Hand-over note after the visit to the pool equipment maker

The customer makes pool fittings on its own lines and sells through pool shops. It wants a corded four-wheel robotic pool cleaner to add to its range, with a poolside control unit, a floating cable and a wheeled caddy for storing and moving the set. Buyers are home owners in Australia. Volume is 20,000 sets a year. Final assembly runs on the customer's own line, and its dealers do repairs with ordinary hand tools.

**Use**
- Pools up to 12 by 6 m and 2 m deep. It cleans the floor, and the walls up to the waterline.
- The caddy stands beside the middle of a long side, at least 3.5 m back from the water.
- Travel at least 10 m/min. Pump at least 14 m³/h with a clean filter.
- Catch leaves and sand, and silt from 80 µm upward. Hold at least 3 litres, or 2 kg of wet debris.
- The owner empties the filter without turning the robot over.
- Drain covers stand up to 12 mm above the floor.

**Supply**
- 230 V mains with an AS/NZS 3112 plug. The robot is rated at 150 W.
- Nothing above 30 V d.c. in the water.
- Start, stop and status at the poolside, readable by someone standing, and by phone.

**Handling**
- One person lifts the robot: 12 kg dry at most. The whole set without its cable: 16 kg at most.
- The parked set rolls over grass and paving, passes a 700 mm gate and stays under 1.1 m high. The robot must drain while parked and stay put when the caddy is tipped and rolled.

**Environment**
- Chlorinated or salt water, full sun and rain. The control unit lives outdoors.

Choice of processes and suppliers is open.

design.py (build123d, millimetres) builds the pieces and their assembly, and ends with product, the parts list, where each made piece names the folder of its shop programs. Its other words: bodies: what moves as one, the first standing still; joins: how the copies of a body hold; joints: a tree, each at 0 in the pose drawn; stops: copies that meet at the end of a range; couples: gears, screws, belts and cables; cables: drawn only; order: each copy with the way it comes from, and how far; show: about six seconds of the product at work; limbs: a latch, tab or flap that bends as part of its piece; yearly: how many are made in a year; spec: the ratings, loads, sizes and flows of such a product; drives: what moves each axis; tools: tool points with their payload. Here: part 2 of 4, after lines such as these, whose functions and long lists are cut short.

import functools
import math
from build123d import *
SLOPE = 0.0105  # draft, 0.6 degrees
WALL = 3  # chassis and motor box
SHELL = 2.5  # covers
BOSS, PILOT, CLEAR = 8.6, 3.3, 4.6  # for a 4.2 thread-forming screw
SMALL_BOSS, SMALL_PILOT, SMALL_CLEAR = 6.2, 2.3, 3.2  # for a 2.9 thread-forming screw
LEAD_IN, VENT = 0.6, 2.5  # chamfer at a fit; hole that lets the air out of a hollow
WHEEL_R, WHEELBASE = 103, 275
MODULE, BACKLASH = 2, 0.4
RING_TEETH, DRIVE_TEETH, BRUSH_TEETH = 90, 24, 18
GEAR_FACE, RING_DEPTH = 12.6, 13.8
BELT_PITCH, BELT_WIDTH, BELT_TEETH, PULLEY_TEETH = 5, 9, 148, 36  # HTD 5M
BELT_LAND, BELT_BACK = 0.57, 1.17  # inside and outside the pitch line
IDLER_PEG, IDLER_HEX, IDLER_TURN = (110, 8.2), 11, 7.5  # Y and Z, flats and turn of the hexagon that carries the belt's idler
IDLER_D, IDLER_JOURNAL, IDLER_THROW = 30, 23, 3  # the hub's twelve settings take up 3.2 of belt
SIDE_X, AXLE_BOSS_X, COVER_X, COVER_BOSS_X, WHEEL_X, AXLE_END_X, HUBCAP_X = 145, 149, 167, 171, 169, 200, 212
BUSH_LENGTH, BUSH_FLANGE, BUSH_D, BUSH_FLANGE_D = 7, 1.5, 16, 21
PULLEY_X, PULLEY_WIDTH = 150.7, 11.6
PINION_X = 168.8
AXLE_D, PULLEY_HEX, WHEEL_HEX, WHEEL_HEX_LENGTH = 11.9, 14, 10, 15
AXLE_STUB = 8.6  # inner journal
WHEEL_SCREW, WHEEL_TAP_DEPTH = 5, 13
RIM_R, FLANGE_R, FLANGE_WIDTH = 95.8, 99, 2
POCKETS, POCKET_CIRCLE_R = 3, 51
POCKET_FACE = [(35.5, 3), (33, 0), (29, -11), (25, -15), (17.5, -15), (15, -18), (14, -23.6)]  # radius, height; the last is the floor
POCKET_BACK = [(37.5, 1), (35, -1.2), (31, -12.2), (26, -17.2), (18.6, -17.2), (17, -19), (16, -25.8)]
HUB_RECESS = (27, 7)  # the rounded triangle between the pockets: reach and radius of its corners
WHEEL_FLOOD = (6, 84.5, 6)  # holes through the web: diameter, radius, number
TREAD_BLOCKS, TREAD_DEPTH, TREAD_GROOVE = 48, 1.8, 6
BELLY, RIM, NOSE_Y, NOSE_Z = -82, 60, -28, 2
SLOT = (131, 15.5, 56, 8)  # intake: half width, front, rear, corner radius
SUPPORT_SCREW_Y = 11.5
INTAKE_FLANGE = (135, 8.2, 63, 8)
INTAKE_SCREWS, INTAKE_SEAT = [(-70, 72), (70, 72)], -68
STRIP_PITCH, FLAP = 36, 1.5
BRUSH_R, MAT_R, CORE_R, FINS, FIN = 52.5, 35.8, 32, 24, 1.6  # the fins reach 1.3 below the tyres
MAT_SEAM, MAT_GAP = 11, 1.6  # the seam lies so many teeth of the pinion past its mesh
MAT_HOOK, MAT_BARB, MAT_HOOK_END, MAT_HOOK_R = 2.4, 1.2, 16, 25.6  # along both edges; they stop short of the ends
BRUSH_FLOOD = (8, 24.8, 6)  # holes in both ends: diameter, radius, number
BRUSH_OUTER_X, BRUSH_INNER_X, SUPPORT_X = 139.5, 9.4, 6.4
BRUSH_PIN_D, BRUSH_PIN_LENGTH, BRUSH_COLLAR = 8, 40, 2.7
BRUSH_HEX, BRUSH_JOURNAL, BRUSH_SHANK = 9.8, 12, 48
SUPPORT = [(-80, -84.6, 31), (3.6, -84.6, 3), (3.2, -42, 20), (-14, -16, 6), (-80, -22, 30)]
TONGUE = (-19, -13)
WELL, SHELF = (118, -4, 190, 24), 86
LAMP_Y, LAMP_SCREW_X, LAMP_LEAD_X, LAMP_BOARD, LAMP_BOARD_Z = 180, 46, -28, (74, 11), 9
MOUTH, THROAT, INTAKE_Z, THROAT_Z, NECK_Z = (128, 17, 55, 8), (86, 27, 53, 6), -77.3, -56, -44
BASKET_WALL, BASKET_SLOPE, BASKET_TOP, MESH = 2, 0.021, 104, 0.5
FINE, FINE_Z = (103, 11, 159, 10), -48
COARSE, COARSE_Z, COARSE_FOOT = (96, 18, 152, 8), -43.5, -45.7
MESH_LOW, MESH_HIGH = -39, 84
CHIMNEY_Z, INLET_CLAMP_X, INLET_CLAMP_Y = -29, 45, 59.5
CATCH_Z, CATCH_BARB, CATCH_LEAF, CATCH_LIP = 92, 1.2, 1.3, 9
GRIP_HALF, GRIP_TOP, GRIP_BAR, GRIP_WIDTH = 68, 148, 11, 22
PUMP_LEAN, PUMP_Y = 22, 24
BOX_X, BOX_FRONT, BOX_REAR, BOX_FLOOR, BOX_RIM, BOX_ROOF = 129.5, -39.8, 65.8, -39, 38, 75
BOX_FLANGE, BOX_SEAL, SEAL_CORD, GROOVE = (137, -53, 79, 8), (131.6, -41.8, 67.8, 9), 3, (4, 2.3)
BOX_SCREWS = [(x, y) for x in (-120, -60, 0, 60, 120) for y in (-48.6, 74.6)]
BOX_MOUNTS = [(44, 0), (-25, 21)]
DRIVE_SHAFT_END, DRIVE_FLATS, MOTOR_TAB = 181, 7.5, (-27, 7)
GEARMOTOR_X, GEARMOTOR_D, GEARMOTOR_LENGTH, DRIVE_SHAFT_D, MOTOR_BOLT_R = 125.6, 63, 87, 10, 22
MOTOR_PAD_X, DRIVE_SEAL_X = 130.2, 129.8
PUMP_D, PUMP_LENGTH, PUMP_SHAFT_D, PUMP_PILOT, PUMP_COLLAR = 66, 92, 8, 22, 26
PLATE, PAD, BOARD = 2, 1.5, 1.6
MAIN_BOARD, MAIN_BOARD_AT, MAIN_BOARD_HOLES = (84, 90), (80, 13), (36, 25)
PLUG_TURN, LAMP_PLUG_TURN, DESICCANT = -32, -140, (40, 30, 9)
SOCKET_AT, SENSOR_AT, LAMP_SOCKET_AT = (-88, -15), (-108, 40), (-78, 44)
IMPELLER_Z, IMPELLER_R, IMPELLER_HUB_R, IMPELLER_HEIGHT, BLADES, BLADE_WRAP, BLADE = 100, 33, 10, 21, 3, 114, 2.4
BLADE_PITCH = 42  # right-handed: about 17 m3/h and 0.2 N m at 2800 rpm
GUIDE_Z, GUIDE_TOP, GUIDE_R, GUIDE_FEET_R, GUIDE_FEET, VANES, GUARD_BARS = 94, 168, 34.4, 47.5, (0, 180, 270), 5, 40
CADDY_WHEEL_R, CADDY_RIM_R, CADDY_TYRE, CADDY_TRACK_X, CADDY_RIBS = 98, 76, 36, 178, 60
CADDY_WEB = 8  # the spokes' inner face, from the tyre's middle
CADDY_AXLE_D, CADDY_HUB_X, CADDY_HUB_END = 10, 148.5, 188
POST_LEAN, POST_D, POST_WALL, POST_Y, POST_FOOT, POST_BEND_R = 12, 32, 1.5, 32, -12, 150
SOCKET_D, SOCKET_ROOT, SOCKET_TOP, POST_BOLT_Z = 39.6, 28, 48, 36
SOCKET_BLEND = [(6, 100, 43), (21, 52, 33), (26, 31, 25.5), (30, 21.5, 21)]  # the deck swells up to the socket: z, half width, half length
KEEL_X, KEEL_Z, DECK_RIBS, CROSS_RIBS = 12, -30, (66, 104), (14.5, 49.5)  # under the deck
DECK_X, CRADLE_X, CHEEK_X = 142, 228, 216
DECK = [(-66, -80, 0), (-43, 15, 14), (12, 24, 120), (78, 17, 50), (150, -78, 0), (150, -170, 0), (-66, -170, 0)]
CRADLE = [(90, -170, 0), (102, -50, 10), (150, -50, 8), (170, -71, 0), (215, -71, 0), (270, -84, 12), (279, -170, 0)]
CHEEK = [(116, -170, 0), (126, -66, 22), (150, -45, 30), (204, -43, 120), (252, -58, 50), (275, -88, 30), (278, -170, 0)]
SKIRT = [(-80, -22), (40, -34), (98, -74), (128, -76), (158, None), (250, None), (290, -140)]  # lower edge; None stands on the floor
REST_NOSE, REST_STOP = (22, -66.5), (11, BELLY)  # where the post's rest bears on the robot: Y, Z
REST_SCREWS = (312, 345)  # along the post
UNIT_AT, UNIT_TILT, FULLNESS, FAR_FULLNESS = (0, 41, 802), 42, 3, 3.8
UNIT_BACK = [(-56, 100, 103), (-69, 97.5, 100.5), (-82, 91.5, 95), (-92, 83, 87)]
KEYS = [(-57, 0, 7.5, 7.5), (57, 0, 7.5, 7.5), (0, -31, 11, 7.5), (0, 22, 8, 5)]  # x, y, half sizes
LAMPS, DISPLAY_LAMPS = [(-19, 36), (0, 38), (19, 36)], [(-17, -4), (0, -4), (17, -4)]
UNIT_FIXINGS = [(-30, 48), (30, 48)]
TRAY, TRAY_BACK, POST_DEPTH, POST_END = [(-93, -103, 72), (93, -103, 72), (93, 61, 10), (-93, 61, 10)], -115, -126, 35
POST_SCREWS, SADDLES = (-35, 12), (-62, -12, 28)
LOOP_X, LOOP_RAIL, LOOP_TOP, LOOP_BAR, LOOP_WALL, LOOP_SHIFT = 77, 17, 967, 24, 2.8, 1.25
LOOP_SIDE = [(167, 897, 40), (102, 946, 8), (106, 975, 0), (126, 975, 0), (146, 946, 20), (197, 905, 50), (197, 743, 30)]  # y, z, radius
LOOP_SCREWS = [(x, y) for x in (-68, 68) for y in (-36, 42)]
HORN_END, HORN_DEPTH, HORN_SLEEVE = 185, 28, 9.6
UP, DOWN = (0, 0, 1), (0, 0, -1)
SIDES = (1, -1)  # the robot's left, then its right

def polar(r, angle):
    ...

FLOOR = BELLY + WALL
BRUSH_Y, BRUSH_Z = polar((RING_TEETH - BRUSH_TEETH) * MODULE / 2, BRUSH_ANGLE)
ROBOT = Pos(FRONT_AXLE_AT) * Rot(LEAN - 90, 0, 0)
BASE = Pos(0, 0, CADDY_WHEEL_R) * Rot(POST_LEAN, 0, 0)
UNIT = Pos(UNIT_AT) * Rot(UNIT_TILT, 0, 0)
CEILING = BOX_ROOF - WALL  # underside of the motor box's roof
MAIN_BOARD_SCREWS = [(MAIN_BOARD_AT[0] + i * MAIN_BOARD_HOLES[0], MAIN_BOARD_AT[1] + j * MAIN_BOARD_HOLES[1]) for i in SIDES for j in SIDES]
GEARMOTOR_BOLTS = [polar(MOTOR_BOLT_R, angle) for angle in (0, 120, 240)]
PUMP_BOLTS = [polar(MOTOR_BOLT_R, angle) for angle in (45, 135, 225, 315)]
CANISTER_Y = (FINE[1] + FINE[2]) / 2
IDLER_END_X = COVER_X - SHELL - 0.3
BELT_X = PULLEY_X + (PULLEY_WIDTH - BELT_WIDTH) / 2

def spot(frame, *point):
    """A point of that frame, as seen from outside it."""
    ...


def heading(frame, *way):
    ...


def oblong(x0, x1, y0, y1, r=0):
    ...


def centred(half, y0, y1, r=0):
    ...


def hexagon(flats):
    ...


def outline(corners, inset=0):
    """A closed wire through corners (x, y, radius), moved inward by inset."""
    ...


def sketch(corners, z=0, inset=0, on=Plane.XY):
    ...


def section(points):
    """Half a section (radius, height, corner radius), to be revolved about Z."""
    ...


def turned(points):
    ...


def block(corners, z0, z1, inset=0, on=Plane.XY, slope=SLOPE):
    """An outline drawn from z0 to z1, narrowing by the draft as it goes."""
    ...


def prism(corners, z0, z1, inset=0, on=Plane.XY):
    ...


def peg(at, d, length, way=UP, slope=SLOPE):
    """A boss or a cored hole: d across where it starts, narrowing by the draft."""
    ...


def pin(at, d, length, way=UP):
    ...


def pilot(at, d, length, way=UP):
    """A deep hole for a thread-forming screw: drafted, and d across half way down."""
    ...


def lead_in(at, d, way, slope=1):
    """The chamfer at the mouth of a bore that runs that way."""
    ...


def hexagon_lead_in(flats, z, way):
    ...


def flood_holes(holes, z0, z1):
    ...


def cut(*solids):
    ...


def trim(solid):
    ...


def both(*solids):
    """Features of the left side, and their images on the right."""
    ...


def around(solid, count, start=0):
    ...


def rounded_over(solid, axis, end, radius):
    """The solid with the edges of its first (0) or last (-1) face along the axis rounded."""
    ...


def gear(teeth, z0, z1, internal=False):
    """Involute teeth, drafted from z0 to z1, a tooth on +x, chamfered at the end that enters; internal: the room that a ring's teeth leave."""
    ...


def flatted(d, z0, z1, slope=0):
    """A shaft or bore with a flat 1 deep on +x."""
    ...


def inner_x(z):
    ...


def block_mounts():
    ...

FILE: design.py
# Wheels and drive train; z points outward along the axle


def make_wheel():
    """Origin on the inner face. The web shuts the gears in."""
    web, width, seat = RING_DEPTH, HUBCAP_X - WHEEL_X, AXLE_END_X - WHEEL_X
    hub, rim, neck, nest = AXLE_D / 2 + 2.9, RIM_R - WALL, seat - WHEEL_HEX_LENGTH + 0.4, 2 * POCKET_BACK[-1][0] + 1
    with BuildPart() as wheel:
        revolve(section([(0, 3), (hub - 0.15, 3), (hub, web), (85, web), (85, 0), (FLANGE_R, 0), (FLANGE_R, FLANGE_WIDTH), (RIM_R, FLANGE_WIDTH), (RIM_R - 0.43, width),
                         (rim + 0.3, width), (rim, web + WALL), (hub, web + WALL), (hub - 0.2, seat + WALL), (0, seat + WALL)]), Axis.Z)
        add(around(block(oblong(hub - 1.5, rim + 1.5, -1, 1), web + 1, web + 15), POCKETS, 180 / POCKETS))
        add(around(pin((POCKET_CIRCLE_R, 0, web + 1), nest + 3.6, 4.5) - pin((POCKET_CIRCLE_R, 0, web), nest, 6), POCKETS))  # the hubcap's pockets sit in these
        cut(peg((0, 0, 3), AXLE_D + 0.35, neck - 3), block(hexagon(WHEEL_HEX + 0.36), neck - 0.4, seat), pin((0, 0, seat), WHEEL_SCREW + 0.5, WALL))
        cut(lead_in((0, 0, 3), AXLE_D + 0.35, UP), peg((0, 0, neck), AXLE_D, 1, slope=1), *(hole.rotate(Axis.Z, 90 / POCKETS) for hole in flood_holes(WHEEL_FLOOD, web - 1, web + WALL)))
        cut(gear(RING_TEETH, 0, web, internal=True) - pin((0, 0, -1), 160, web + 2))
    return wheel.part


def pocket(profile):
    return around(Pos(POCKET_CIRCLE_R, 0) * turned([(0, profile[0][1]), *profile, (0, profile[-1][1])]), POCKETS)


def make_hubcap():
    """Origin on the wheel's rim: three dished pockets, closed below, round the screw in its recess."""
    seat, skirt, face = AXLE_END_X + WALL - HUBCAP_X, RIM_R - WALL - 0.25, POCKET_FACE[0][1]
    with BuildPart() as hubcap:
        revolve(section([(0, face), (90, face), (91, 2.2), (92.5, 2.2), (93.5, face), (FLANGE_R, face, 2.5), (FLANGE_R, 0), (skirt, 0), (skirt - 0.1, -4), (skirt - 2, -4),
                         (skirt - 2.2, 0.6), (8.7, 0.6), (8.4, seat), (0, seat)]), Axis.Z)
        add(pocket(POCKET_BACK))
        cut(*pocket(POCKET_FACE), peg((0, 0, face), 12.4, face - seat - SHELL, DOWN, 0.03), pin((0, 0, seat), WHEEL_SCREW + 0.5, 4),
            block([(*polar(HUB_RECESS[0], (k + 0.5) * 360 / POCKETS), HUB_RECESS[1]) for k in range(POCKETS)], face, face - 0.8, slope=1))
    return hubcap.part


def make_tyre():
    """Origin on the wheel's flange: two rows of tread blocks, and a chain of pads in the groove between them. It is stretched 1.7% over the rim."""
    width, low, half = HUBCAP_X - WHEEL_X - FLANGE_WIDTH, WHEEL_R - TREAD_DEPTH, TREAD_GROOVE / 2
    mid = width / 2
    notch = [(low + 0.2, -0.3), (low + 0.2, 0.3), (WHEEL_R + 1.2, 3.7), (WHEEL_R + 1.2, -3.7)]
    groove = [(WHEEL_R, half + 1.5), (low, half), (low, half - 1), (WHEEL_R - 0.4, half - 1.8)]
    with BuildPart() as tyre:
        revolve(section([(RIM_R - 1.6, 0), (WHEEL_R - 1, 0, 2.5), (WHEEL_R, 8), *((r, mid - z) for r, z in groove), *((r, mid + z) for r, z in groove[::-1]),
                         (WHEEL_R, width - 8), (WHEEL_R - 1, width, 2.5), (RIM_R - 2.03, width)]), Axis.Z)
        rows = [(-1, mid - half + 0.4), (mid - half + 0.6, mid + half - 0.6), (mid + half - 0.4, width + 1)]
        cut(*(gap for k, row in enumerate(rows) for gap in around(prism(notch, *row), TREAD_BLOCKS, 90 * k / TREAD_BLOCKS)))
    return tyre.part


def make_axle():
    """Origin at the pulley's hexagon, whose ends bear on the two bushes."""
    end = AXLE_END_X - PULLEY_X
    neck = end - WHEEL_HEX_LENGTH
    with BuildPart() as axle:
        revolve(section([(0, -AXLE_STUB), (AXLE_D / 2 - 0.5, -AXLE_STUB), (AXLE_D / 2, 0.5 - AXLE_STUB), (AXLE_D / 2, neck), (0, neck)]), Axis.Z)
        extrude(sketch(hexagon(PULLEY_HEX)), amount=PULLEY_WIDTH, dir=UP)
        add(prism(hexagon(WHEEL_HEX), neck, end) & turned([(0, neck), (6, neck), (6, end - 1.2), (4.8, end), (0, end)]))
        cut(turned([(0, end), (WHEEL_SCREW / 2, end), (WHEEL_SCREW / 2, end - WHEEL_TAP_DEPTH), (2.1, end - WHEEL_TAP_DEPTH), (2.1, end - 16), (0, end - 17.3)]))
    return axle.part


def bush(shaft, play):
    """Origin under the flange."""
    with BuildPart() as sleeve:
        add([pin((0, 0, 0), BUSH_FLANGE_D, BUSH_FLANGE), peg((0, 0, 0), BUSH_D - 0.2, BUSH_LENGTH, DOWN)])
        cut(peg((0, 0, BUSH_FLANGE), shaft + play, BUSH_LENGTH + BUSH_FLANGE, DOWN), lead_in((0, 0, BUSH_FLANGE), shaft + play, DOWN, 0.6))
        chamfer(sleeve.faces().sort_by(Axis.Z)[0].outer_wire().edges(), 0.4)
        rib = prism(oblong(BUSH_D / 2 - 1, BUSH_D, -1, 1), 0, 1 - BUSH_LENGTH) & peg((0, 0, 0), BUSH_D + 0.08, BUSH_LENGTH, DOWN)
        add(around(rib, 12))  # crush ribs, drawn as they sit: the tool leaves them 0.1 higher
    return sleeve.part


def make_axle_bush():
    return bush(AXLE_D, 0.38)


def make_shaft_bush():
    """The gearhead's own bearings centre the shaft; this bush backs it up under shock."""
    return bush(DRIVE_SHAFT_D, 0.65)


def make_pulley():
    """One flange: the front and rear pulleys face each other, and guide the belt between them."""
    r, step, wires = PULLEY_TEETH * BELT_PITCH / math.tau - BELT_LAND, 360 / PULLEY_TEETH, []
    for z in (1, PULLEY_WIDTH):
        thin, edges = z * SLOPE, []
        at = lambda radius, angle: Vector(*polar(radius - thin, angle), z)
        gap = math.degrees((1.95 + thin) / r)
        for k in range(PULLEY_TEETH):
            edges += [Edge.make_three_point_arc(at(r, k * step - gap), at(r - 2.1, k * step), at(r, k * step + gap)), Edge.make_line(at(r, k * step + gap), at(r, (k + 1) * step - gap))]
        wires.append(Face(Wire(edges)))
    with BuildPart() as pulley:
        loft(wires, ruled=True)
        add(pin((0, 0, 0), 2 * r + 7, 1.2))
        cut(turned([(10.2, SHELL), (r - 4.6, SHELL), (r - 4.4, PULLEY_WIDTH), (10, PULLEY_WIDTH)]), block(hexagon(PULLEY_HEX + 0.34), 0, PULLEY_WIDTH))
        cut(hexagon_lead_in(PULLEY_HEX + 0.34, 0, 1), hexagon_lead_in(PULLEY_HEX + 0.1, PULLEY_WIDTH, -1))
    return pulley.part


def make_idler_hub():
    """An eccentric with a twelve-point socket, set on its peg to tension the belt and shut in by the side cover; origin on its seat."""
    length, flats = IDLER_END_X - AXLE_BOSS_X, IDLER_HEX + 0.12
    socket = block(hexagon(flats), 0, length)
    with BuildPart() as hub:
        add([pin((IDLER_THROW, 0, 0), IDLER_D - 1, BUSH_FLANGE), peg((IDLER_THROW, 0, BUSH_FLANGE), IDLER_JOURNAL, length - BUSH_FLANGE)])
        cut(socket, socket.rotate(Axis.Z, 30), peg((0, 0, 0), flats + 2.4, 1.4, slope=1))
        crescent = peg((IDLER_THROW, 0, length), IDLER_JOURNAL - 3.4, length - SHELL, DOWN) - peg((0, 0, length), flats + 4.6, length, DOWN, -SLOPE)
        cut(*(crescent & block(oblong(0.5, 20, k * 0.7, k * 20), length, 0) for k in SIDES))
    return hub.part


def make_idler():
    """A crowned roller on the belt's back; origin in the belt's middle plane."""
    middle = BELT_X + BELT_WIDTH / 2
    low, high = AXLE_BOSS_X + BUSH_FLANGE + 0.2 - middle, IDLER_END_X - middle
    with BuildPart() as idler:
        revolve(section([(0, low), (IDLER_D / 2 + low * SLOPE, low), (IDLER_D / 2, 0), (IDLER_D / 2 - (high - 1.5) * SLOPE, high - 1.5), (IDLER_D / 2 - 1.2, high), (0, high)]), Axis.Z)
        cut(peg((0, 0, low), IDLER_JOURNAL + 0.3, high - low), lead_in((0, 0, low), IDLER_JOURNAL + 0.3, UP))
    return idler.part


def make_drive_pinion():
    rim = (DRIVE_TEETH / 2 - 1.25) * MODULE - 2.6
    with BuildPart() as pinion:
        add(gear(DRIVE_TEETH, 0, GEAR_FACE))
        cut(turned([(8.3, WALL), (rim - 0.2, WALL), (rim, GEAR_FACE), (8.1, GEAR_FACE)]),
            peg((0, 0, 0), DRIVE_SHAFT_D + 0.24, GEAR_FACE) & block(centred(DRIVE_FLATS / 2 + 0.12, -8, 8), 0, GEAR_FACE),
            lead_in((0, 0, 0), DRIVE_SHAFT_D + 0.24, UP) & block(centred(DRIVE_FLATS / 2 + 0.12 + LEAD_IN, -8, 8), 0, 1, slope=1))
    return pinion.part


def brush_hexagon(z0, z1, inset=0):
    """The tapered hexagon between brush pinion and core; z is measured from the pinion's inner face."""
    return block(hexagon(BRUSH_HEX), z0, z1, inset + (-BRUSH_JOURNAL - z0) * SLOPE)


def make_brush_pinion():
    """Its shank runs in the side cover's bush and plugs into the brush core."""
    rim, shoulder = (BRUSH_TEETH / 2 - 1.25) * MODULE - 2.6, 2 - BRUSH_SHANK
    with BuildPart() as pinion:
        add([gear(BRUSH_TEETH, 0, GEAR_FACE), peg((0, 0, 0), AXLE_D + 0.1, BRUSH_JOURNAL, DOWN), brush_hexagon(-BRUSH_JOURNAL, shoulder),
             block(hexagon(BRUSH_HEX), shoulder, -BRUSH_SHANK, (-BRUSH_JOURNAL - shoulder) * SLOPE, slope=LEAD_IN / 2)])
        cut(turned([(6.2, WALL), (rim - 0.2, WALL), (rim, GEAR_FACE), (6, GEAR_FACE)]), peg((0, 0, GEAR_FACE), 5.8, GEAR_FACE + BRUSH_SHANK, DOWN))
    return pinion.part


def mat_slot():
    """The slot in the core that takes both hooks of the mat, as y and z."""
    half = MAT_GAP / 2 + MAT_HOOK + 0.1
    return oblong(-half, half, BRUSH_INNER_X - BRUSH_OUTER_X + MAT_HOOK_END - 0.5, 0.5 - MAT_HOOK_END)


def make_brush_core():
    """Origin on the outer end, whose collar runs against the chassis. It floods and drains through both ends."""
    length, shift = BRUSH_OUTER_X - BRUSH_INNER_X, PINION_X - BRUSH_OUTER_X
    with BuildPart() as core:
        add(peg((0, 0, 0), 2 * CORE_R, length, DOWN, -SLOPE))
        cut(peg((0, 0, -SHELL), 2 * (CORE_R - 2), length, DOWN, -SLOPE))
        add([peg((0, 0, 0), 19, BRUSH_COLLAR), peg((0, 0, -1), 15.4, 18.5, DOWN), *around(block(oblong(6.5, CORE_R - 1, -0.8, 0.8), -1, -14), 3, 30)])
        cut(Pos(0, 0, shift) * brush_hexagon(BRUSH_COLLAR - shift, -shift - 21, 0.015), hexagon_lead_in(BRUSH_HEX, BRUSH_COLLAR, -1))
        cut(*flood_holes(BRUSH_FLOOD, -SHELL, 0), prism(mat_slot(), CORE_R - 4, MAT_R, on=Plane.YZ))
    return core.part


def make_brush_cap():
    """Origin on the core's open end; it turns on the centre pin."""
    mouth, thrust = CORE_R - 2 + (BRUSH_OUTER_X - BRUSH_INNER_X - SHELL) * SLOPE + 0.02, SUPPORT_X + 0.3 - BRUSH_INNER_X
    with BuildPart() as cap:
        revolve(section([(0, thrust), (7, thrust), (7, -2.2), (MAT_R, -2.2), (MAT_R, 0), (mouth, 0), (mouth - 8 * SLOPE, 8), (mouth - 2, 8), (mouth - 2.2, 0), (6.8, 0), (6.6, 11), (0, 11)]), Axis.Z)
        cut(peg((0, 0, thrust), BRUSH_PIN_D + 0.45, 15), *flood_holes(BRUSH_FLOOD, -2.2, 0))
    return cap.part


def mat_seam():
    """The drafted gap between the mat's two edges."""
    return block(oblong(-MAT_GAP / 2, MAT_GAP / 2, BRUSH_INNER_X - BRUSH_OUTER_X - 1, 1), MAT_R, MAT_HOOK_R, on=Plane.YZ)


def make_brush_mat():
    """A finned mat that wraps the core; the barbed hooks on its two edges snap into the core's slot, and drive it."""
    length, back, barb = BRUSH_OUTER_X - BRUSH_INNER_X - 0.2, MAT_GAP / 2 + MAT_HOOK, CORE_R - 1.9
    half = [(MAT_HOOK_R, back - 1.2), (barb - 0.8, back + MAT_BARB), (barb, back + MAT_BARB), (barb, back), (MAT_R - 1, back)]
    with BuildPart() as mat:
        with BuildSketch():
            Circle(MAT_R)
            with PolarLocations((BRUSH_R + MAT_R - 1) / 2, FINS - 1, 360 / FINS, 360 - 360 / FINS):
                Trapezoid(FIN + 0.8, BRUSH_R - MAT_R + 1, 88, rotation=-90)
        extrude(amount=-length)
        cut(peg((0, 0, 0), 2 * CORE_R - 1.4, length, DOWN, -SLOPE))  # stretched 2% round the core
        add(prism(half + [(x, -y) for x, y in half[::-1]], -MAT_HOOK_END, MAT_HOOK_END - length - 0.2))
        cut(mat_seam())
    return mat.part


def make_brush_support():
    """Between the brush halves: a foot under the belly, and a tongue in the well's roof."""
    side, middle = Plane.YZ, (0, BRUSH_Y, BRUSH_Z)
    with BuildPart() as support:
        add(both(block(SUPPORT, 0, 5, on=side, slope=0.02)))
        cut(*both(block(SUPPORT, 6, 1.4, SHELL, side, 0.02)))
        add(both(peg(middle, 14, SUPPORT_X, (1, 0, 0)), block(oblong(-4, SUPPORT_SCREW_Y + 4, SUPPORT[0][1] - 0.1, BELLY + 0.05), 0, 4.6, on=side)))
        add(prism(oblong(*TONGUE, -18, -3), -1.9, 1.9, on=side))
        cut(pin((-SUPPORT_X, BRUSH_Y, BRUSH_Z), BRUSH_PIN_D - 0.08, 2 * SUPPORT_X, (1, 0, 0)), pin((0, SUPPORT_SCREW_Y, BELLY - 4), SMALL_CLEAR, 5))
    return support.part


# Water path


def funnel(grow, top):
    """The intake's passage, from the slot to the canister's neck."""
    rows = [(MOUTH, INTAKE_Z + grow, -0.7 * grow), (THROAT, THROAT_Z + 0.8 * grow, -grow), (THROAT, top, 0.15 - grow)]
    return Solid.make_loft([Pos(0, 0, z) * outline(centred(*plan), inset) for plan, z, inset in rows], ruled=True)


def make_intake():
    with BuildPart() as intake:
        extrude(sketch(centred(*INTAKE_FLANGE), INTAKE_Z), amount=SHELL, dir=UP)
        add([funnel(2.3, NECK_Z), peg((0, SUPPORT_SCREW_Y, INTAKE_Z + 1), SMALL_BOSS, 11)])
        add([peg((x, y, INTAKE_Z), BOSS + 6, INTAKE_SEAT + SHELL - INTAKE_Z) for x, y in INTAKE_SCREWS])
        add([prism(oblong(x - 6, x + 6, SLOT[2] + 4, y), INTAKE_Z, INTAKE_Z + SHELL) for x, y in INTAKE_SCREWS])
        cut(funnel(0, NECK_Z), pin((0, SUPPORT_SCREW_Y, INTAKE_Z), SMALL_PILOT, 10),
            *(peg((x, y, INTAKE_Z), BOSS + 1, INTAKE_SEAT - INTAKE_Z) for x, y in INTAKE_SCREWS), *(pin((x, y, INTAKE_Z), CLEAR, 15) for x, y in INTAKE_SCREWS))
    return intake.part


def comb_opening():
    """The slot as the comb leaves it: 18 teeth reach forward from its rear edge."""
    half, front, rear, r = MOUTH
    teeth = [(x + dx, rear - dy, 1) for x in range(119, -120, -14) for dx, dy in ((4.5, 4), (2.5, 13), (-2.5, 13), (-4.5, 4))]
    return [(-half, front, r), (half, front, r), (half, rear - 4, 2), *teeth, (-half, rear - 4, 2)]


def make_comb():
    """The intake's gasket, with its toothed edge."""
    with BuildPart() as comb:
        extrude(sketch(centred(*INTAKE_FLANGE), FLOOR), amount=2, dir=UP)
        cut(prism(comb_opening(), FLOOR - 1, FLOOR + 3), prism(centred(SMALL_CLEAR / 2, 0, SUPPORT_SCREW_Y + SMALL_CLEAR / 2, 1.5), FLOOR - 1, FLOOR + 3))
    return comb.part


def basket_body(plan, floor, inset, top=BASKET_TOP):
    return block(centred(*plan), floor + inset, top, inset * (1 - BASKET_SLOPE), slope=-BASKET_SLOPE)


def basket_windows(plan):
    """Three columns in front and behind, two on each side, in two rows."""
    half, front, rear, r = plan
    middle = (MESH_LOW + MESH_HIGH) / 2
    rows = [(MESH_LOW + 4, middle - 2.5), (middle + 2.5, MESH_HIGH - 4)]
    spans = lambda a, b, count: [(a + (b - a) * k / count + 2.5, a + (b - a) * (k + 1) / count - 2.5) for k in range(count)]
    return [*(prism(oblong(*span, *row, 3), -rear - 10, 10 - front, on=Plane.XZ) for span in spans(r + 2 - half, half - r - 2, 3) for row in rows),
            *(prism(oblong(*span, *row, 3), -half - 10, half + 10, on=Plane.YZ) for span in spans(front + r + 2, rear - r - 2, 2) for row in rows)]


def basket_grow(floor, z):
    return (z - floor) * BASKET_SLOPE


def make_fine_basket():
    plan, grow = centred(*FINE), basket_grow(FINE_Z, BASKET_TOP)
    wall, barb = FINE[0] + grow, FINE[0] + grow + 0.2 + CATCH_BARB
    with BuildPart() as basket:
        add([basket_body(FINE, FINE_Z, 0, SHELF), prism(plan, SHELF, SHELF + SHELL, -9), block(plan, SHELF + 1, BASKET_TOP, -grow - 0.1)])
        cut(basket_body(FINE, FINE_Z, BASKET_WALL, BASKET_TOP + 1))
        cut(*basket_windows(FINE), *both(prism(oblong(FINE[0] + 7, FINE[0] + 12, CANISTER_Y - 16, CANISTER_Y + 16, 1), SHELF - 1, SHELF + SHELL + 1)))  # room for a finger under each catch
        # The coarse basket stands on two ribs, and on a kerb round the inlet that keeps the silt in
        add([prism(centred(*THROAT), FINE_Z + 1, COARSE_Z, -5), *(prism(centred(90, y - 0.8, y + 0.8), FINE_Z + 1, COARSE_Z) for y in (80, 140))])
        cut(block(centred(*THROAT), FINE_Z, COARSE_Z + 1, -3, slope=-SLOPE))
        add(both(prism([(wall - 1, CATCH_Z), (barb, CATCH_Z), (barb, CATCH_Z + 0.6), (wall - 1, CATCH_Z + 5.5)], -CANISTER_Y - 8, 8 - CANISTER_Y, on=Plane.XZ)))
    return basket.part


def make_neck_seal():
    """A soft lip, hot-welded under the fine basket, which the intake's neck pushes through."""
    with BuildPart() as seal:
        extrude(sketch(centred(*THROAT), FINE_Z, -9), amount=FLAP, dir=DOWN)
        cut(prism(centred(*THROAT), FINE_Z - 2, FINE_Z, -1.7))
    return seal.part


def inlet_screws():
    return [(k * INLET_CLAMP_X + j * STRIP_PITCH / 2, INLET_CLAMP_Y) for k in SIDES for j in SIDES]


def make_coarse_basket():
    top = BASKET_TOP - 0.3
    with BuildPart() as basket:
        add([basket_body(COARSE, COARSE_Z, 0, top - 1), prism(centred(*FINE), top - SHELL, top, BASKET_WALL + 0.4 - basket_grow(FINE_Z, top))])
        cut(basket_body(COARSE, COARSE_Z, BASKET_WALL))
        cut(*basket_windows(COARSE))
        add([block(centred(*THROAT), COARSE_Z + 1, CHIMNEY_Z, -1.5), *(peg((x, y, COARSE_Z + 1), SMALL_BOSS, CHIMNEY_Z - COARSE_Z - 1) for x, y in inlet_screws())])
        add(prism(centred(*THROAT), COARSE_FOOT, COARSE_Z + 1, -6.9) - prism(centred(*THROAT), COARSE_FOOT - 1, COARSE_Z + 2, -5.3))  # a skirt over the fine basket's kerb
        add(pin((0, CANISTER_Y, COARSE_FOOT), 4.4, COARSE_Z + 1 - COARSE_FOOT))  # a foot in the middle, which takes the gate
        cut(block(centred(*THROAT), COARSE_Z, CHIMNEY_Z + 1, 0.5), *(pin((x, y, CHIMNEY_Z), SMALL_PILOT, 12, DOWN) for x, y in inlet_screws()))
    return basket.part


def mesh_outline(width):
    return centred(width / 2, MESH_LOW, MESH_HIGH, 3)


def mesh_width(plan, end):
    half, front, rear, r = plan
    return (rear - front if end else 2 * half) - 2 * r - 1


def mesh(plan, end):
    """A flat panel of polyester cloth for a basket's long side or its end: 150 um openings in the coarse basket, 60 um in the fine one."""
    with BuildPart() as panel:
        extrude(sketch(mesh_outline(mesh_width(plan, end))), amount=MESH, dir=UP)
    return panel.part


def make_fine_side_mesh():
    return mesh(FINE, False)


def make_fine_end_mesh():
    return mesh(FINE, True)


def make_coarse_side_mesh():
    return mesh(COARSE, False)


def make_coarse_end_mesh():
    return mesh(COARSE, True)


def canister_grip():
    """A bow handle of I section, with room for four fingers under it, on a crowned strip of the cover."""
    top, half = BASKET_TOP + SHELL, GRIP_WIDTH / 2
    bow = [(-GRIP_HALF - 4, top - 14), (GRIP_HALF + 4, top - 14), (GRIP_HALF - 12, GRIP_TOP, 16), (12 - GRIP_HALF, GRIP_TOP, 16)]
    side = lambda k, y, inset, slope: block(bow, k * y - CANISTER_Y, k * half - CANISTER_Y, inset, Plane.XZ, slope)
    crown = [(FINE[1] - 3, top - 1), (FINE[1] - 3, top), (CANISTER_Y, top + 0.85), (FINE[2] + 3, top), (FINE[2] + 3, top - 1)]
    with BuildPart() as grip:
        add([side(k, 0, 0, 0.02) - side(k, 0, GRIP_BAR, -0.02) for k in SIDES])
        cut(*(side(k, SHELL / 2, SHELL, -0.02) - side(k, SHELL / 2, GRIP_BAR - SHELL, 0.02) for k in SIDES))
        trim(prism(centred(100, 0, 200), top - 1, GRIP_TOP + 1))
        add(prism(crown, -GRIP_HALF - 4, GRIP_HALF + 4, on=Plane.YZ))
    return grip.part


def make_canister_cover():
    """Clear, with a handle and two vents. Each catch is a loop on two thin legs; a finger under its lip swings it off the barb."""
    plan, grow, top = centred(*FINE), basket_grow(FINE_Z, BASKET_TOP), BASKET_TOP + SHELL
    wall, low = FINE[0] + grow + 0.2, CATCH_Z - 2.8
    lip = BASKET_WALL + 0.4 - basket_grow(COARSE_Z, BASKET_TOP)
    loop = [(wall - 1, top), (wall + CATCH_LEAF, top), (wall + CATCH_LEAF, low + 2.4), (wall + CATCH_LEAF + CATCH_LIP, low + 2.2, 0.8), (wall + CATCH_LEAF + CATCH_LIP, low + 0.2, 0.8),
            (wall + 0.5, low), (wall, low + 0.7), (wall, BASKET_TOP), (wall - 1, BASKET_TOP)]
    with BuildPart() as cover:
        extrude(sketch(plan, BASKET_TOP, -grow), amount=SHELL, dir=UP)
        add([canister_grip(), prism(centred(*COARSE), BASKET_TOP - 3, BASKET_TOP, lip) - prism(centred(*COARSE), BASKET_TOP - 4, top, lip + 1.6)])
        add(both(prism(loop, -CANISTER_Y - 14, 14 - CANISTER_Y, on=Plane.XZ) & block(oblong(CANISTER_Y - 14, CANISTER_Y + 14, low - 1, top + 1), wall - 1, wall + 15, on=Plane.YZ)))
        cut(*both(pin((GRIP_HALF + 16, CANISTER_Y, BASKET_TOP), VENT, SHELL),
                  prism(oblong(CANISTER_Y - 9, CANISTER_Y + 9, CATCH_Z - 0.1, BASKET_TOP - 1, 1), wall - 1, wall + 3, on=Plane.YZ)))
    return cover.part


def inlet_flap_outline():
    return centred(THROAT[0] + 2.5, THROAT[1] - 2.5, INLET_CLAMP_Y + 5, 6)


def make_inlet_flap():
    with BuildPart() as flap:
        extrude(sketch(inlet_flap_outline()), amount=FLAP, dir=UP)
        cut(*(pin((x, y, 0), SMALL_CLEAR, FLAP) for x, y in inlet_screws()))
    return flap.part


def drain_flap_outline():
    return centred(24, -27, 5, 4)


def make_drain_flap():
    with BuildPart() as flap:
        extrude(sketch(drain_flap_outline()), amount=FLAP, dir=UP)
        cut(*both(pin((STRIP_PITCH / 2, 0, 0), SMALL_CLEAR, FLAP)))
    return flap.part


def make_clamp_strip():
    with BuildPart() as strip:
        with BuildSketch():
            SlotOverall(STRIP_PITCH + 12, 9)
            with GridLocations(STRIP_PITCH, 0, 2, 1):
                Circle(SMALL_CLEAR / 2, mode=Mode.SUBTRACT)
        extrude(amount=SHELL)
    return strip.part


# Motor block


def box_body(inset):
    """The lower box: round under the gearmotors, its walls drafted."""
    top, taper = BOX_RIM + inset, (BOX_RIM - BOX_FLOOR) * SLOPE
    profile = [(BOX_FRONT, BOX_RIM + 9), (BOX_FRONT + taper + 0.1, BOX_FLOOR, 38), (BOX_REAR - taper - 0.1, BOX_FLOOR, 20), (BOX_REAR, BOX_RIM + 9)]
    with BuildPart() as body:
        extrude(sketch(profile, inset=inset, on=Plane.YZ), amount=BOX_X + 5, both=True)
        trim(prism([(-BOX_X, BOX_RIM + 9), (taper + 0.1 - BOX_X, BOX_FLOOR - 5), (BOX_X - taper - 0.1, BOX_FLOOR - 5), (BOX_X, BOX_RIM + 9)], -90, 60, inset, Plane.XZ))
        ends = body.faces().sort_by(Axis.X)
        fillet([edge for end in (ends[0], ends[-1]) for edge in end.edges() if edge.center().Z < BOX_RIM], 6 - inset)
        trim(prism(centred(150, -60, 90), BOX_FLOOR - 1, top))
    return body.part


def motor_lands():
    """Two narrow lands on the left end wall, square to the drive's axis: the gearhead is bolted hard against them."""
    return [prism(oblong(y - 4, y + 4, BOX_FLOOR, z + 6), GEARMOTOR_X, BOX_X, on=Plane.YZ) & box_body(WALL / 2) for y, z in GEARMOTOR_BOLTS[:2]]


def make_motor_box():
    out, inward, root, under = (1, 0, 0), (-1, 0, 0), BOX_X - 2, BOX_RIM - 4.4
    mounts = [(y, z, inner_x(at[1]) - 0.05) for (y, z), at in zip(BOX_MOUNTS, block_mounts())]
    nest = centred(DESICCANT[0] / 2, PUMP_Y - DESICCANT[1] / 2, PUMP_Y + DESICCANT[1] / 2, 3)
    with BuildPart() as box:
        add(box_body(0))
        add([block(centred(*BOX_FLANGE), BOX_RIM, under + 0.3), block(centred(*BOX_FLANGE), under + 0.3, under, 0.05, slope=25)])
        cut(box_body(WALL))
        add([*(peg((x, y, under + 1), BOSS, 10, DOWN) for x, y in BOX_SCREWS), *both(*motor_lands())])
        add(block(nest, BOX_FLOOR + 2, BOX_FLOOR + 8, -1.8) - block(nest, BOX_FLOOR + 9, BOX_FLOOR + 1, 0.1))  # holds the desiccant
        add(both(peg((root, 0, 0), 28, DRIVE_SEAL_X + 7.3 - root, out), *(peg((root, y, z), 10.5, MOTOR_PAD_X - root, out) for y, z in GEARMOTOR_BOLTS),
                 *(peg((root, y, z), BOSS, x - root, out) for y, z, x in mounts)))
        cut(prism(centred(*BOX_SEAL), BOX_RIM - GROOVE[1], BOX_RIM + 1, -GROOVE[0] / 2) - prism(centred(*BOX_SEAL), 0, BOX_RIM + 2, GROOVE[0] / 2),
            *(pilot((x, y, BOX_RIM), PILOT, 11.5, DOWN) for x, y in BOX_SCREWS),
            *both(peg((DRIVE_SEAL_X + 7.3, 0, 0), 21.95, 7.3, inward), lead_in((DRIVE_SEAL_X + 7.3, 0, 0), 21.95, inward, 0.6), peg((DRIVE_SEAL_X, 0, 0), 16.2, 6, inward),
                  *(pin((MOTOR_PAD_X, y, z), 4.5, 6, inward) for y, z in GEARMOTOR_BOLTS), *(pin((x, y, z), PILOT, 12, inward) for y, z, x in mounts)))
    return box.part


def lid_body(inset):
    return rounded_over(block(centred(BOX_X, BOX_FRONT, BOX_REAR, 7), BOX_RIM - inset, BOX_ROOF - inset, inset), Axis.Z, -1, 5 - inset)


def guide_feet():
    return [polar(GUIDE_FEET_R, angle) for angle in GUIDE_FEET]


def make_motor_lid():
    root = BOX_ROOF - 1
    with BuildPart() as lid:
        add([lid_body(0), prism(centred(*BOX_FLANGE), BOX_RIM, BOX_RIM + WALL)])
        cut(lid_body(WALL))
        add([peg((0, PUMP_Y, root), 25, 8.5), *(peg((x, PUMP_Y + y, root), BOSS, GUIDE_Z - root) for x, y in guide_feet()),
             *(peg((x, y, root), SMALL_BOSS, 9) for x, y in MAIN_BOARD_SCREWS)])
        add([block(oblong(x - 1, x + 1, y0, y1), BOX_RIM + 1, BOX_RIM + 14) for x in (-90, -30, 30, 90) for y0, y1 in ((BOX_FLANGE[1] + 2, BOX_FRONT + 2), (BOX_REAR - 2, BOX_FLANGE[2] - 2))])
        add(Pos(0, PUMP_Y, CEILING) * turned([(PUMP_PILOT / 2 + 0.11, 1), (PUMP_COLLAR / 2, 1), (PUMP_COLLAR / 2, 0.1 - PLATE), (PUMP_PILOT / 2 + 0.5, 0.1 - PLATE),
                                              (PUMP_PILOT / 2 + 0.11, 0.5 - PLATE)]))  # centres the pump motor on its seal
        cut(lead_in((0, PUMP_Y, root + 8.5), 18.95, DOWN, 0.6))
        cut(peg((0, PUMP_Y, root + 8.5), 18.95, 7.3, DOWN), pin((0, PUMP_Y, CEILING), 11, 5), *(pin((x, PUMP_Y + y, CEILING), 4.5, WALL) for x, y in PUMP_BOLTS),
            *(pilot((x, PUMP_Y + y, GUIDE_Z), PILOT, GUIDE_Z - BOX_ROOF, DOWN) for x, y in guide_feet()), *(pin((x, y, CEILING), SMALL_PILOT, 9.2) for x, y in MAIN_BOARD_SCREWS),
            *(pin((x, y, BOX_RIM), CLEAR, WALL) for x, y in BOX_SCREWS), *(pin((*at, CEILING), d, WALL) for at, d in ((SOCKET_AT, 16.2), (SENSOR_AT, 10.2), (LAMP_SOCKET_AT, 12.2))))
    return lid.part


def heat_plate_outline():
    x, y = MAIN_BOARD_AT[0] + MAIN_BOARD[0] / 2, MAIN_BOARD_AT[1]
    return [(-30, PUMP_Y - 30, 12), (20, PUMP_Y - 30, 8), (34, y - 30, 8), (x, y - 30, 4), (x, y + 30, 4), (34, y + 30, 8), (20, PUMP_Y + 30, 8), (-30, PUMP_Y + 30, 12)]


def heat_plate_holes():
    return [(0, PUMP_Y, PUMP_COLLAR + 0.2), *((x, PUMP_Y + y, 4.5) for x, y in PUMP_BOLTS), *((x, y, SMALL_CLEAR) for x, y in MAIN_BOARD_SCREWS)]


def make_heat_plate():
    """Spreads the heat of board and pump motor over the water-cooled roof."""
    with BuildPart() as plate:
        extrude(sketch(heat_plate_outline()), amount=PLATE, dir=UP)
        cut(*(pin((x, y, 0), d, PLATE) for x, y, d in heat_plate_holes()))
    return plate.part


def thermal_pad_outline():
    return centred(MAIN_BOARD[0] / 2, -30, 30, 3)


def grid(half_x, half_y):
    return [(i * half_x, j * half_y) for i in SIDES for j in SIDES]


def make_thermal_pad():
    with BuildPart() as pad:
        extrude(sketch(thermal_pad_outline()), amount=PAD, dir=UP)
        cut(*(pin((x, y, 0), SMALL_CLEAR, PAD) for x, y in grid(*MAIN_BOARD_HOLES)))
    return pad.part


def bare_board(size, holes=(), corner=3):
    with BuildPart() as board:
        with BuildSketch():
            RectangleRounded(*size, corner)
            if holes:
                with Locations(*holes):
                    Circle(SMALL_CLEAR / 2, mode=Mode.SUBTRACT)
        extrude(amount=BOARD)
    return board.part


def make_main_board():
    return bare_board(MAIN_BOARD, grid(*MAIN_BOARD_HOLES))

def make_lamp_board():
    return bare_board(LAMP_BOARD, corner=1)


def blade_stations():
    """Turn and height of a blade's sections, from its leading edge; the first and last lean inward for draft."""
    return [(Rot(0, 0, BLADE_WRAP * k / 6) * Rot((k - 3) * 0.4, 0, 0), IMPELLER_HEIGHT / 2 + BLADE_PITCH * BLADE_WRAP / 360 * (k - 3) / 6) for k in range(7)]


def make_impeller():
    """Origin on the hub's lower face. Each blade carries its share of the hub, drafted away from the blade both ways."""
    hub, tip, top = IMPELLER_HUB_R, IMPELLER_R, IMPELLER_HEIGHT - 0.6
    ribs = [turn * section([(hub - 2, 0.6), (hub - z * 0.02, 0.6), (hub, z - BLADE * 0.6), (tip, z - BLADE * 0.35), (tip, z + BLADE * 0.35), (hub, z + BLADE * 0.6),
                                        (hub - (top - z) * 0.02, top), (hub - 2, top)]).outer_wire() for turn, z in blade_stations()]
    with BuildPart() as impeller:
        add(peg((0, 0, 0), 2 * hub - 2, IMPELLER_HEIGHT))
        add(around(Solid.make_loft(ribs), BLADES))
        cut(flatted(PUMP_SHAFT_D + 0.42, 0, IMPELLER_HEIGHT - WALL, SLOPE), pin((0, 0, 0), 4.5, IMPELLER_HEIGHT),
            *around(peg((6.9, 0, 0), 2, IMPELLER_HEIGHT - WALL), 6))
    return impeller.part


def guide_wall(grow):
    """The bell mouth and nozzle's inside, or a surface within its wall."""
    height = GUIDE_TOP - GUIDE_Z
    return [(GUIDE_R + 7, grow), (GUIDE_R + grow + 0.05, grow + 0.6, 7 - grow), (GUIDE_R + grow - height * SLOPE, height)]


def make_flow_guide():
    """Origin under its feet."""
    height, vane = GUIDE_TOP - GUIDE_Z, 26
    with BuildPart() as guide:
        revolve(section(guide_wall(0) + guide_wall(2.2)[::-1]), Axis.Z)
        add([prism(oblong(GUIDE_R + 6, GUIDE_FEET_R + 5.5, -5.5, 5.5, 2), 0, WALL).rotate(Axis.Z, angle) for angle in GUIDE_FEET])
        add([peg((0, 0, height), BOSS + 0.6, vane, DOWN), *around(block(oblong(3, GUIDE_R + 0.4, -1.1, 1.1), height, height - vane), VANES)])
        add(around(block(oblong(GUIDE_R + 3.6, GUIDE_R + 6.6, -1.1, 1.1), 1.5, BOX_ROOF + 1 - GUIDE_Z), GUARD_BARS, 180 / GUARD_BARS))  # finger guard
        cut(pilot((0, 0, height), PILOT, vane - 2, DOWN), *(pin((x, y, 0), CLEAR, WALL) for x, y in guide_feet()))
    return guide.part


# Caddy


def seen_from(frame, point):
    return (frame.inverse() * Pos(point)).position


def skirt_line():
    """The base's lower edge; its feet lie on the floor."""
    across, up = polar(1, POST_LEAN)[::-1]
    return [(y, (-CADDY_WHEEL_R - y * across) / up if z is None else z) for y, z in SKIRT]


def under_skirt(rise=0):
    return prism([(y, z + rise) for y, z in skirt_line()] + [(SKIRT[-1][0], -220), (SKIRT[0][0], -220)], -300, 300, on=Plane.YZ)


@functools.cache
def base_body(inset):
    """Deck, cradle and two cheeks, with the wells in which the robot's rear wheels stand 22 deep."""
    plan = [(CRADLE_X, 300), (-CRADLE_X, 300), (-CRADLE_X, 127, 8), (-198, 92), (198, 92), (CRADLE_X, 127, 8)]
    axle = seen_from(BASE, spot(ROBOT, 0, WHEELBASE, 0))
    side = lambda profile: prism(profile, -250, 250, inset, Plane.YZ)
    deck = side(DECK) & block(centred(DECK_X + 1, -90, 200), -180, 40, inset - 1)
    cheek = side(CHEEK) & block(oblong(WHEEL_X + 0.5, CRADLE_X + 1.2, 100, 290), -180, 0, inset)
    with BuildPart() as body:
        add(rounded_over(rounded_over(deck, Axis.X, 0, 5 - inset), Axis.X, -1, 5 - inset))
        add(Solid.make_loft([Pos(0, POST_Y, z - inset) * Wire.make_ellipse(a - inset / 3, b - inset / 3) for z, a, b in SOCKET_BLEND]))
        add(side(CRADLE) & block(plan, -180, 0, inset))
        add(both(rounded_over(cheek, Axis.X, -1, 5 - inset)))
        cut(*both(pin((DECK_X + 10, axle.Y, axle.Z), 2 * (WHEEL_R + inset), 80, (1, 0, 0)) & block(oblong(WHEEL_X - 1.5, CHEEK_X, 0, 400), -75, 0, -inset, slope=-SLOPE)))
    return body.part


def base_ribs():
    """Two deep keels run fore and aft past the socket and on under the cradle, and take the post's bending; they are notched for the axle."""
    keel = [(-70, 40), (-70, KEEL_Z + 8), (20, KEEL_Z), (150, -92), (230, -100), (230, 40)]
    notch = [(-7, -60), (7, -60), (5.6, 5.6, 5), (-5.6, 5.6, 5)]
    with BuildPart() as ribs:
        add(both(block(oblong(KEEL_X - 2, KEEL_X + 2, -70, 230), 30, -100, slope=0.009)))
        trim(prism(keel, -50, 50, on=Plane.YZ))
        cut(prism(notch, -50, 50, on=Plane.YZ))
        add([*(block(centred(DECK_X + 5, y - 1.5, y + 1.5), 30, KEEL_Z + 6) for y in CROSS_RIBS), *both(*(block(oblong(x - 1.3, x + 1.3, -70, 120), 30, 8) for x in DECK_RIBS)),
             block(centred(CRADLE_X, 228, 230.6), -40, -100)])
        trim(base_body(1))
    return ribs.part


def make_caddy_base():
    out, socket = (1, 0, 0), (0, POST_Y)
    with BuildPart() as base:
        add(base_body(0))
        cut(base_body(WALL))
        add(base_ribs())
        add([peg((*socket, SOCKET_ROOT), SOCKET_D, SOCKET_TOP - SOCKET_ROOT), peg((*socket, SOCKET_ROOT), SOCKET_D, SOCKET_ROOT + WALL - POST_FOOT, DOWN)])
        add([Pos(socket) * rib for rib in around(block(oblong(POST_D / 2 + 2, POST_D / 2 + 7.5, -1.3, 1.3), SOCKET_ROOT, SOCKET_TOP - 3), 8, 22.5)])
        add(both(peg((DECK_X - 1, 0, 0), CADDY_AXLE_D + 7, CADDY_HUB_X - 0.4 - DECK_X + 1, out)))
        cut(under_skirt(), peg((*socket, POST_FOOT), POST_D + 0.1, SOCKET_TOP - POST_FOOT + 1, slope=-SLOPE), pin((*socket, POST_FOOT - 5), 6, 6),
            pin((0, 0, POST_BOLT_Z), 5.5, 2 * POST_Y, (0, 1, 0)), *both(peg((CADDY_HUB_X, 0, 0), CADDY_AXLE_D + 0.5, 14, (-1, 0, 0))))
    return base.part


def post_path():
    """Foot, knee and head of the post's centre line, in the base's frame."""
    foot, head = Vector(0, POST_Y, POST_FOOT), seen_from(BASE, spot(UNIT, 0, POST_END, POST_DEPTH))
    slope = math.tan(math.radians(UNIT_TILT - POST_LEAN))
    return foot, Vector(0, POST_Y, head.Z - (head.Y - POST_Y) * slope), head


def post_holes():
    """Mouth, way, diameter and depth: the socket's bolt, the rest's two screws, the tray's two with room for the horn's sleeves."""
    holes = [(Vector(0, POST_Y + POST_D / 2, POST_BOLT_Z), Vector(0, -1, 0), 5.5, POST_D)]
    holes += [(Vector(0, POST_Y + POST_D / 2, z), Vector(0, -1, 0), PILOT, 4) for z in REST_SCREWS]
    frame = BASE.inverse() * UNIT
    return holes + [(spot(frame, 0, y, POST_DEPTH - POST_D / 2), heading(frame, *UP), d, depth) for y in POST_SCREWS for d, depth in ((5.5, POST_D), (HORN_SLEEVE + 0.4, 4))]


def make_post():
    foot, knee, head = post_path()
    with BuildPart() as post:
        with BuildLine():
            FilletPolyline(foot, knee, head, radius=POST_BEND_R)
        with BuildSketch(Plane(foot)):
            Circle(POST_D / 2)
            Circle(POST_D / 2 - POST_WALL, mode=Mode.SUBTRACT)
        sweep()
        cut(*(pin(at - way, d, depth + 2, way) for at, way, d, depth in post_holes()))
    return post.part


REST = BASE * Location(Plane((0, POST_Y, 0), x_dir=(-1, 0, 0), z_dir=(0, 1, 0)))  # y up the post, z toward the robot


def rest_points():
    return [seen_from(REST, spot(ROBOT, 0, *at)) for at in (REST_NOSE, REST_STOP)]


def rest_nose(inset):
    tip = rest_points()[0]
    return block(centred(13, tip.Y - 13, tip.Y - 0.05), tip.Z - inset, 10, inset, slope=-0.02)


def make_post_rest():
    """A saddle on the post. Its nose enters the intake, and the robot's belly leans on its two stops."""
    tip, stop = rest_points()
    face = POST_D / 2 + SHELL
    with BuildPart() as rest:
        add(block(centred(14.5, tip.Y - 22, REST_SCREWS[1] + 16, 5), 10, face))
        add(rest_nose(0))
        add(both(block(oblong(8.5, 10.9, tip.Y - 3, stop.Y + 1.5), stop.Z - 0.25, face - 1, slope=-SLOPE)))
        cut(pin((0, 0, 0), POST_D, 400, (0, 1, 0)), rest_nose(SHELL), *(pin((0, y, 0), CLEAR, face) for y in REST_SCREWS))
    return rest.part


def tray_body(inset):
    return rounded_over(block(TRAY, TRAY_BACK - inset, UNIT_BACK[-1][0] - inset, inset, slope=0.03), Axis.Z, -1, 7 - inset)


def make_tray():
    """Carries the control unit on the post's head; in the unit's frame."""
    top = UNIT_BACK[-1][0]
    with BuildPart() as tray:
        add(tray_body(0))
        cut(tray_body(WALL))
        add(block(centred(35, -94, -91, 1), top - 2, top + 16))  # the lip under the unit
        add([peg((x, y, top - 1), BOSS, top - 1 - TRAY_BACK, DOWN) for x, y in LOOP_SCREWS])
        add([peg((0, y, top - 1), 10, top - 1 - POST_DEPTH - POST_D / 2, DOWN) for y in POST_SCREWS])
        add([block(centred(100, y - 1.2, y + 1.2), top - 1, TRAY_BACK) & tray_body(1) for y in SADDLES])  # saddles
        cut(pin((0, -120, POST_DEPTH), POST_D + 0.1, 160, (0, 1, 0)), *(pilot((x, y, TRAY_BACK), PILOT, 20) for x, y in LOOP_SCREWS),
            *(pilot((0, y, TRAY_BACK), 3.8, 21) for y in POST_SCREWS), *(pin((x, y, top - 4), CLEAR, 5) for x, y in UNIT_FIXINGS))
    return tray.part


def loop_side():
    """The loop handle's side view, y and z; its feet lie under the tray, and are deepest at the rear screws."""
    at = lambda y, z: tuple(spot(UNIT, 0, y, z))[1:]
    toe, rail = LOOP_SCREWS[0][1] - 13, LOOP_SIDE[0][0]
    heel = toe + (rail - at(toe, TRAY_BACK)[0]) / math.cos(math.radians(UNIT_TILT))
    return [(*at(toe, TRAY_BACK), 0), (*at(heel, TRAY_BACK), 8), *LOOP_SIDE, (*at(toe, TRAY_BACK - 14), 0)]


def loop_body(inset):
    """An inverted U, seen from the front, bent to its side view; the channel's room is the same, moved back."""
    inner = LOOP_X - LOOP_RAIL
    arch = [(-LOOP_X, 600), (-inner, 600), (-inner, LOOP_TOP - LOOP_BAR, 6), (inner, LOOP_TOP - LOOP_BAR, 6), (inner, 600), (LOOP_X, 600), (LOOP_X, LOOP_TOP, 20), (-LOOP_X, LOOP_TOP, 20)]
    with BuildPart() as body:
        add(block(arch, -205, -75, inset - 0.6, Plane.XZ))
        trim(Pos(0, inset * LOOP_SHIFT, 0) * prism(loop_side(), -100, 100, on=Plane.YZ))
        if not inset:
            front = [edge for face in body.faces() if face.normal_at().Y < -0.1 and face.center().Z > 700 for edge in face.edges()]
            fillet([edge for edge in front if front.count(edge) == 1 and edge.center().Z > 700], 3)
    return body.part


def loop_slots():
    """Screw holes square to the feet, drawn out along the mould's pull."""
    return [Solid.extrude(Pos(0, -10, 0) * UNIT * sketch(oblong(x - 2.3, x + 2.3, y - 5.3, y + 2.5, 2.2), TRAY_BACK), Vector(0, 18, 0)) for x, y in LOOP_SCREWS]


def make_loop_handle():
    with BuildPart() as loop:
        add(loop_body(0))
        cut(loop_body(LOOP_WALL), *loop_slots())
    return loop.part


def horn_body(inset):
    top = POST_DEPTH - POST_D / 2
    with BuildPart() as body:
        add(rounded_over(block(centred(16, POST_SCREWS[0] - 18, HORN_END, 12), top - HORN_DEPTH - inset, top - inset, inset, slope=0.03), Axis.Z, -1, 6 - inset))
        add(rounded_over(block(centred(12, HORN_END - 22, HORN_END - 4, 7), top - 8, top + 36 - inset, inset, slope=0.03), Axis.Z, -1, 4.5 - inset))
    return body.part


def make_cable_horn():
    """Carries the coil behind the control unit; in the unit's frame."""
    top = POST_DEPTH - POST_D / 2
    with BuildPart() as horn:
        add(horn_body(0))
        add([block(centred(10, y + k * 8 - 1.2, y + k * 8 + 1.2), top - 1, top + 3.4) for y in POST_SCREWS for k in (-1, 1)])  # saddles
        cut(horn_body(WALL), pin((0, -60, POST_DEPTH), POST_D, 85, (0, 1, 0)) & block(centred(12, -60, 25), top + 0.1, top + 5, slope=0))
        bore = pin((0, -60, POST_DEPTH), POST_D - 2 * POST_WALL, 85, (0, 1, 0)) + prism(centred(8, -60, 25), top - 2, POST_DEPTH)
        add([peg((0, y, top - 1), HORN_SLEEVE, POST_D) & bore for y in POST_SCREWS])  # sleeves: the screws clamp the post's upper wall, and can't crush it
        cut(*(peg((0, y, top - WALL - 1), 5.3, POST_D + 5, slope=-SLOPE) for y in POST_SCREWS))
    return horn.part


def make_caddy_wheel():
    """Origin in the tyre's middle plane; three spokes round a ring for the cap."""
    half, web, face, rim = CADDY_TYRE / 2 - 2, CADDY_WEB, CADDY_WEB + SHELL, CADDY_RIM_R
    inner, outer = CADDY_HUB_X - CADDY_TRACK_X, CADDY_HUB_END - CADDY_TRACK_X + 0.5
    window = [(29, 0, 12), (*polar(72, -49), 4), (*polar(72, -17), 40), (*polar(72, 17), 40), (*polar(72, 49), 4)]
    with BuildPart() as wheel:
        revolve(section([(0, inner), (8.2, inner), (8.6, web), (rim - 2.8, web), (rim - 2.5, -half), (rim - 0.3, -half), (rim, web), (rim + 1, web), (rim + 1, face), (rim, face),
                         (rim - 0.1, half), (rim - 2.5, half), (rim - 2.7, face), (19.7, face), (19.6, half), (17.6, half), (17.5, face), (0, face)]), Axis.Z)
        add([*around(block(oblong(7.5, rim - 1.5, -1.1, 1.1), web + 1, -10), 3, 60), *around(block(oblong(22.6, rim - 1.5, -1.5, 1.5), face - 1, face + 2.5, slope=0.15), 3, 60)])
        cut(*around(prism(window, web - 1, face + 1), 3), peg((0, 0, inner), CADDY_AXLE_D + 0.95, outer - inner, slope=0.0095))
    return wheel.part


def make_caddy_tyre():
    """Solid foam: a smooth crown between ribbed shoulders. The rim's bead bites into its bore."""
    half, rim, r = CADDY_TYRE / 2, CADDY_RIM_R - 0.3, CADDY_WHEEL_R
    notch = prism([(r + 1, 5), (r - 1.6, 5), (r - 5, half - 6.5), (r - 13, half - 1), (r - 13, half + 1), (r + 1, half + 1)], -1.2, 1.2, on=Plane.XZ)
    with BuildPart() as tyre:
        revolve(section([(rim - 0.4, 0), (rim, half, 2), (r - 0.6, half, 14), (r, 0), (r - 0.6, -half, 14), (rim, -half, 2)]), Axis.Z)
        cut(*around(notch, CADDY_RIBS), *around(notch.mirror(Plane.XY), CADDY_RIBS))
    return tyre.part


def make_caddy_cap():
    """Origin on the wheel's spokes; its skirt is stretched 3% over the wheel's ring."""
    with BuildPart() as cap:
        revolve(section([(19.1, 0), (22, 0), (21.8, 9.5, 3), (8, 11), (0, 11), (0, 9), (8, 9), (19, 7.6, 1)]), Axis.Z)
    return cap.part


def caddy_axle_length():
    return 2 * (CADDY_HUB_END + 5.5)


def make_caddy_axle():
    with BuildPart() as axle:
        Cylinder(CADDY_AXLE_D / 2, caddy_axle_length())
        chamfer(axle.edges().filter_by(GeomType.CIRCLE), 0.5)
    return axle.part


# Control unit


def cushion(a, b, z, far=FAR_FULLNESS):
    """The unit's plan: between an ellipse and a square, and fuller at its far corners."""
    points = []
    for x, y in (polar(1, angle) for angle in range(0, 360, 15)):
        power = far if y > 0 else FULLNESS
        reach = (abs(x) ** power + abs(y) ** power) ** (-1 / power)
        points.append(Vector(a * x * reach, b * y * reach, z))
    return Wire([Edge.make_spline(points, periodic=True)])


def unit_shell(rows, inset):
    """A half of the unit, from its open rim to its flat face."""
    way = math.copysign(1, rows[-1][0] - rows[0][0])
    last = len(rows) - 1
    return Solid.make_loft([cushion(a - inset * (1 - 0.5 * (k / last) ** 2), b - inset * (1 - 0.5 * (k / last) ** 2), z - way * inset * (k / last) ** 2) for k, (z, a, b) in enumerate(rows)])


def cushion_block(a, b, z0, z1, slope=0):
    return Solid.make_loft([cushion(a - abs(z - z0) * slope, b - abs(z - z0) * slope, z) for z in (z0, z1)], ruled=True)


def oval(x, y, a, b, z0, z1):
    return Solid.extrude(Pos(x, y, z0) * Face(Wire.make_ellipse(a, b) if a != b else Wire.make_circle(a)), Vector(0, 0, z1 - z0))


def key_holes(z0, z1):
    return [oval(x, y, a + 0.3, b + 0.3, z0, z1) for x, y, a, b in KEYS] + [pin((x, y, z0), 3, z1 - z0) for x, y in LAMPS]
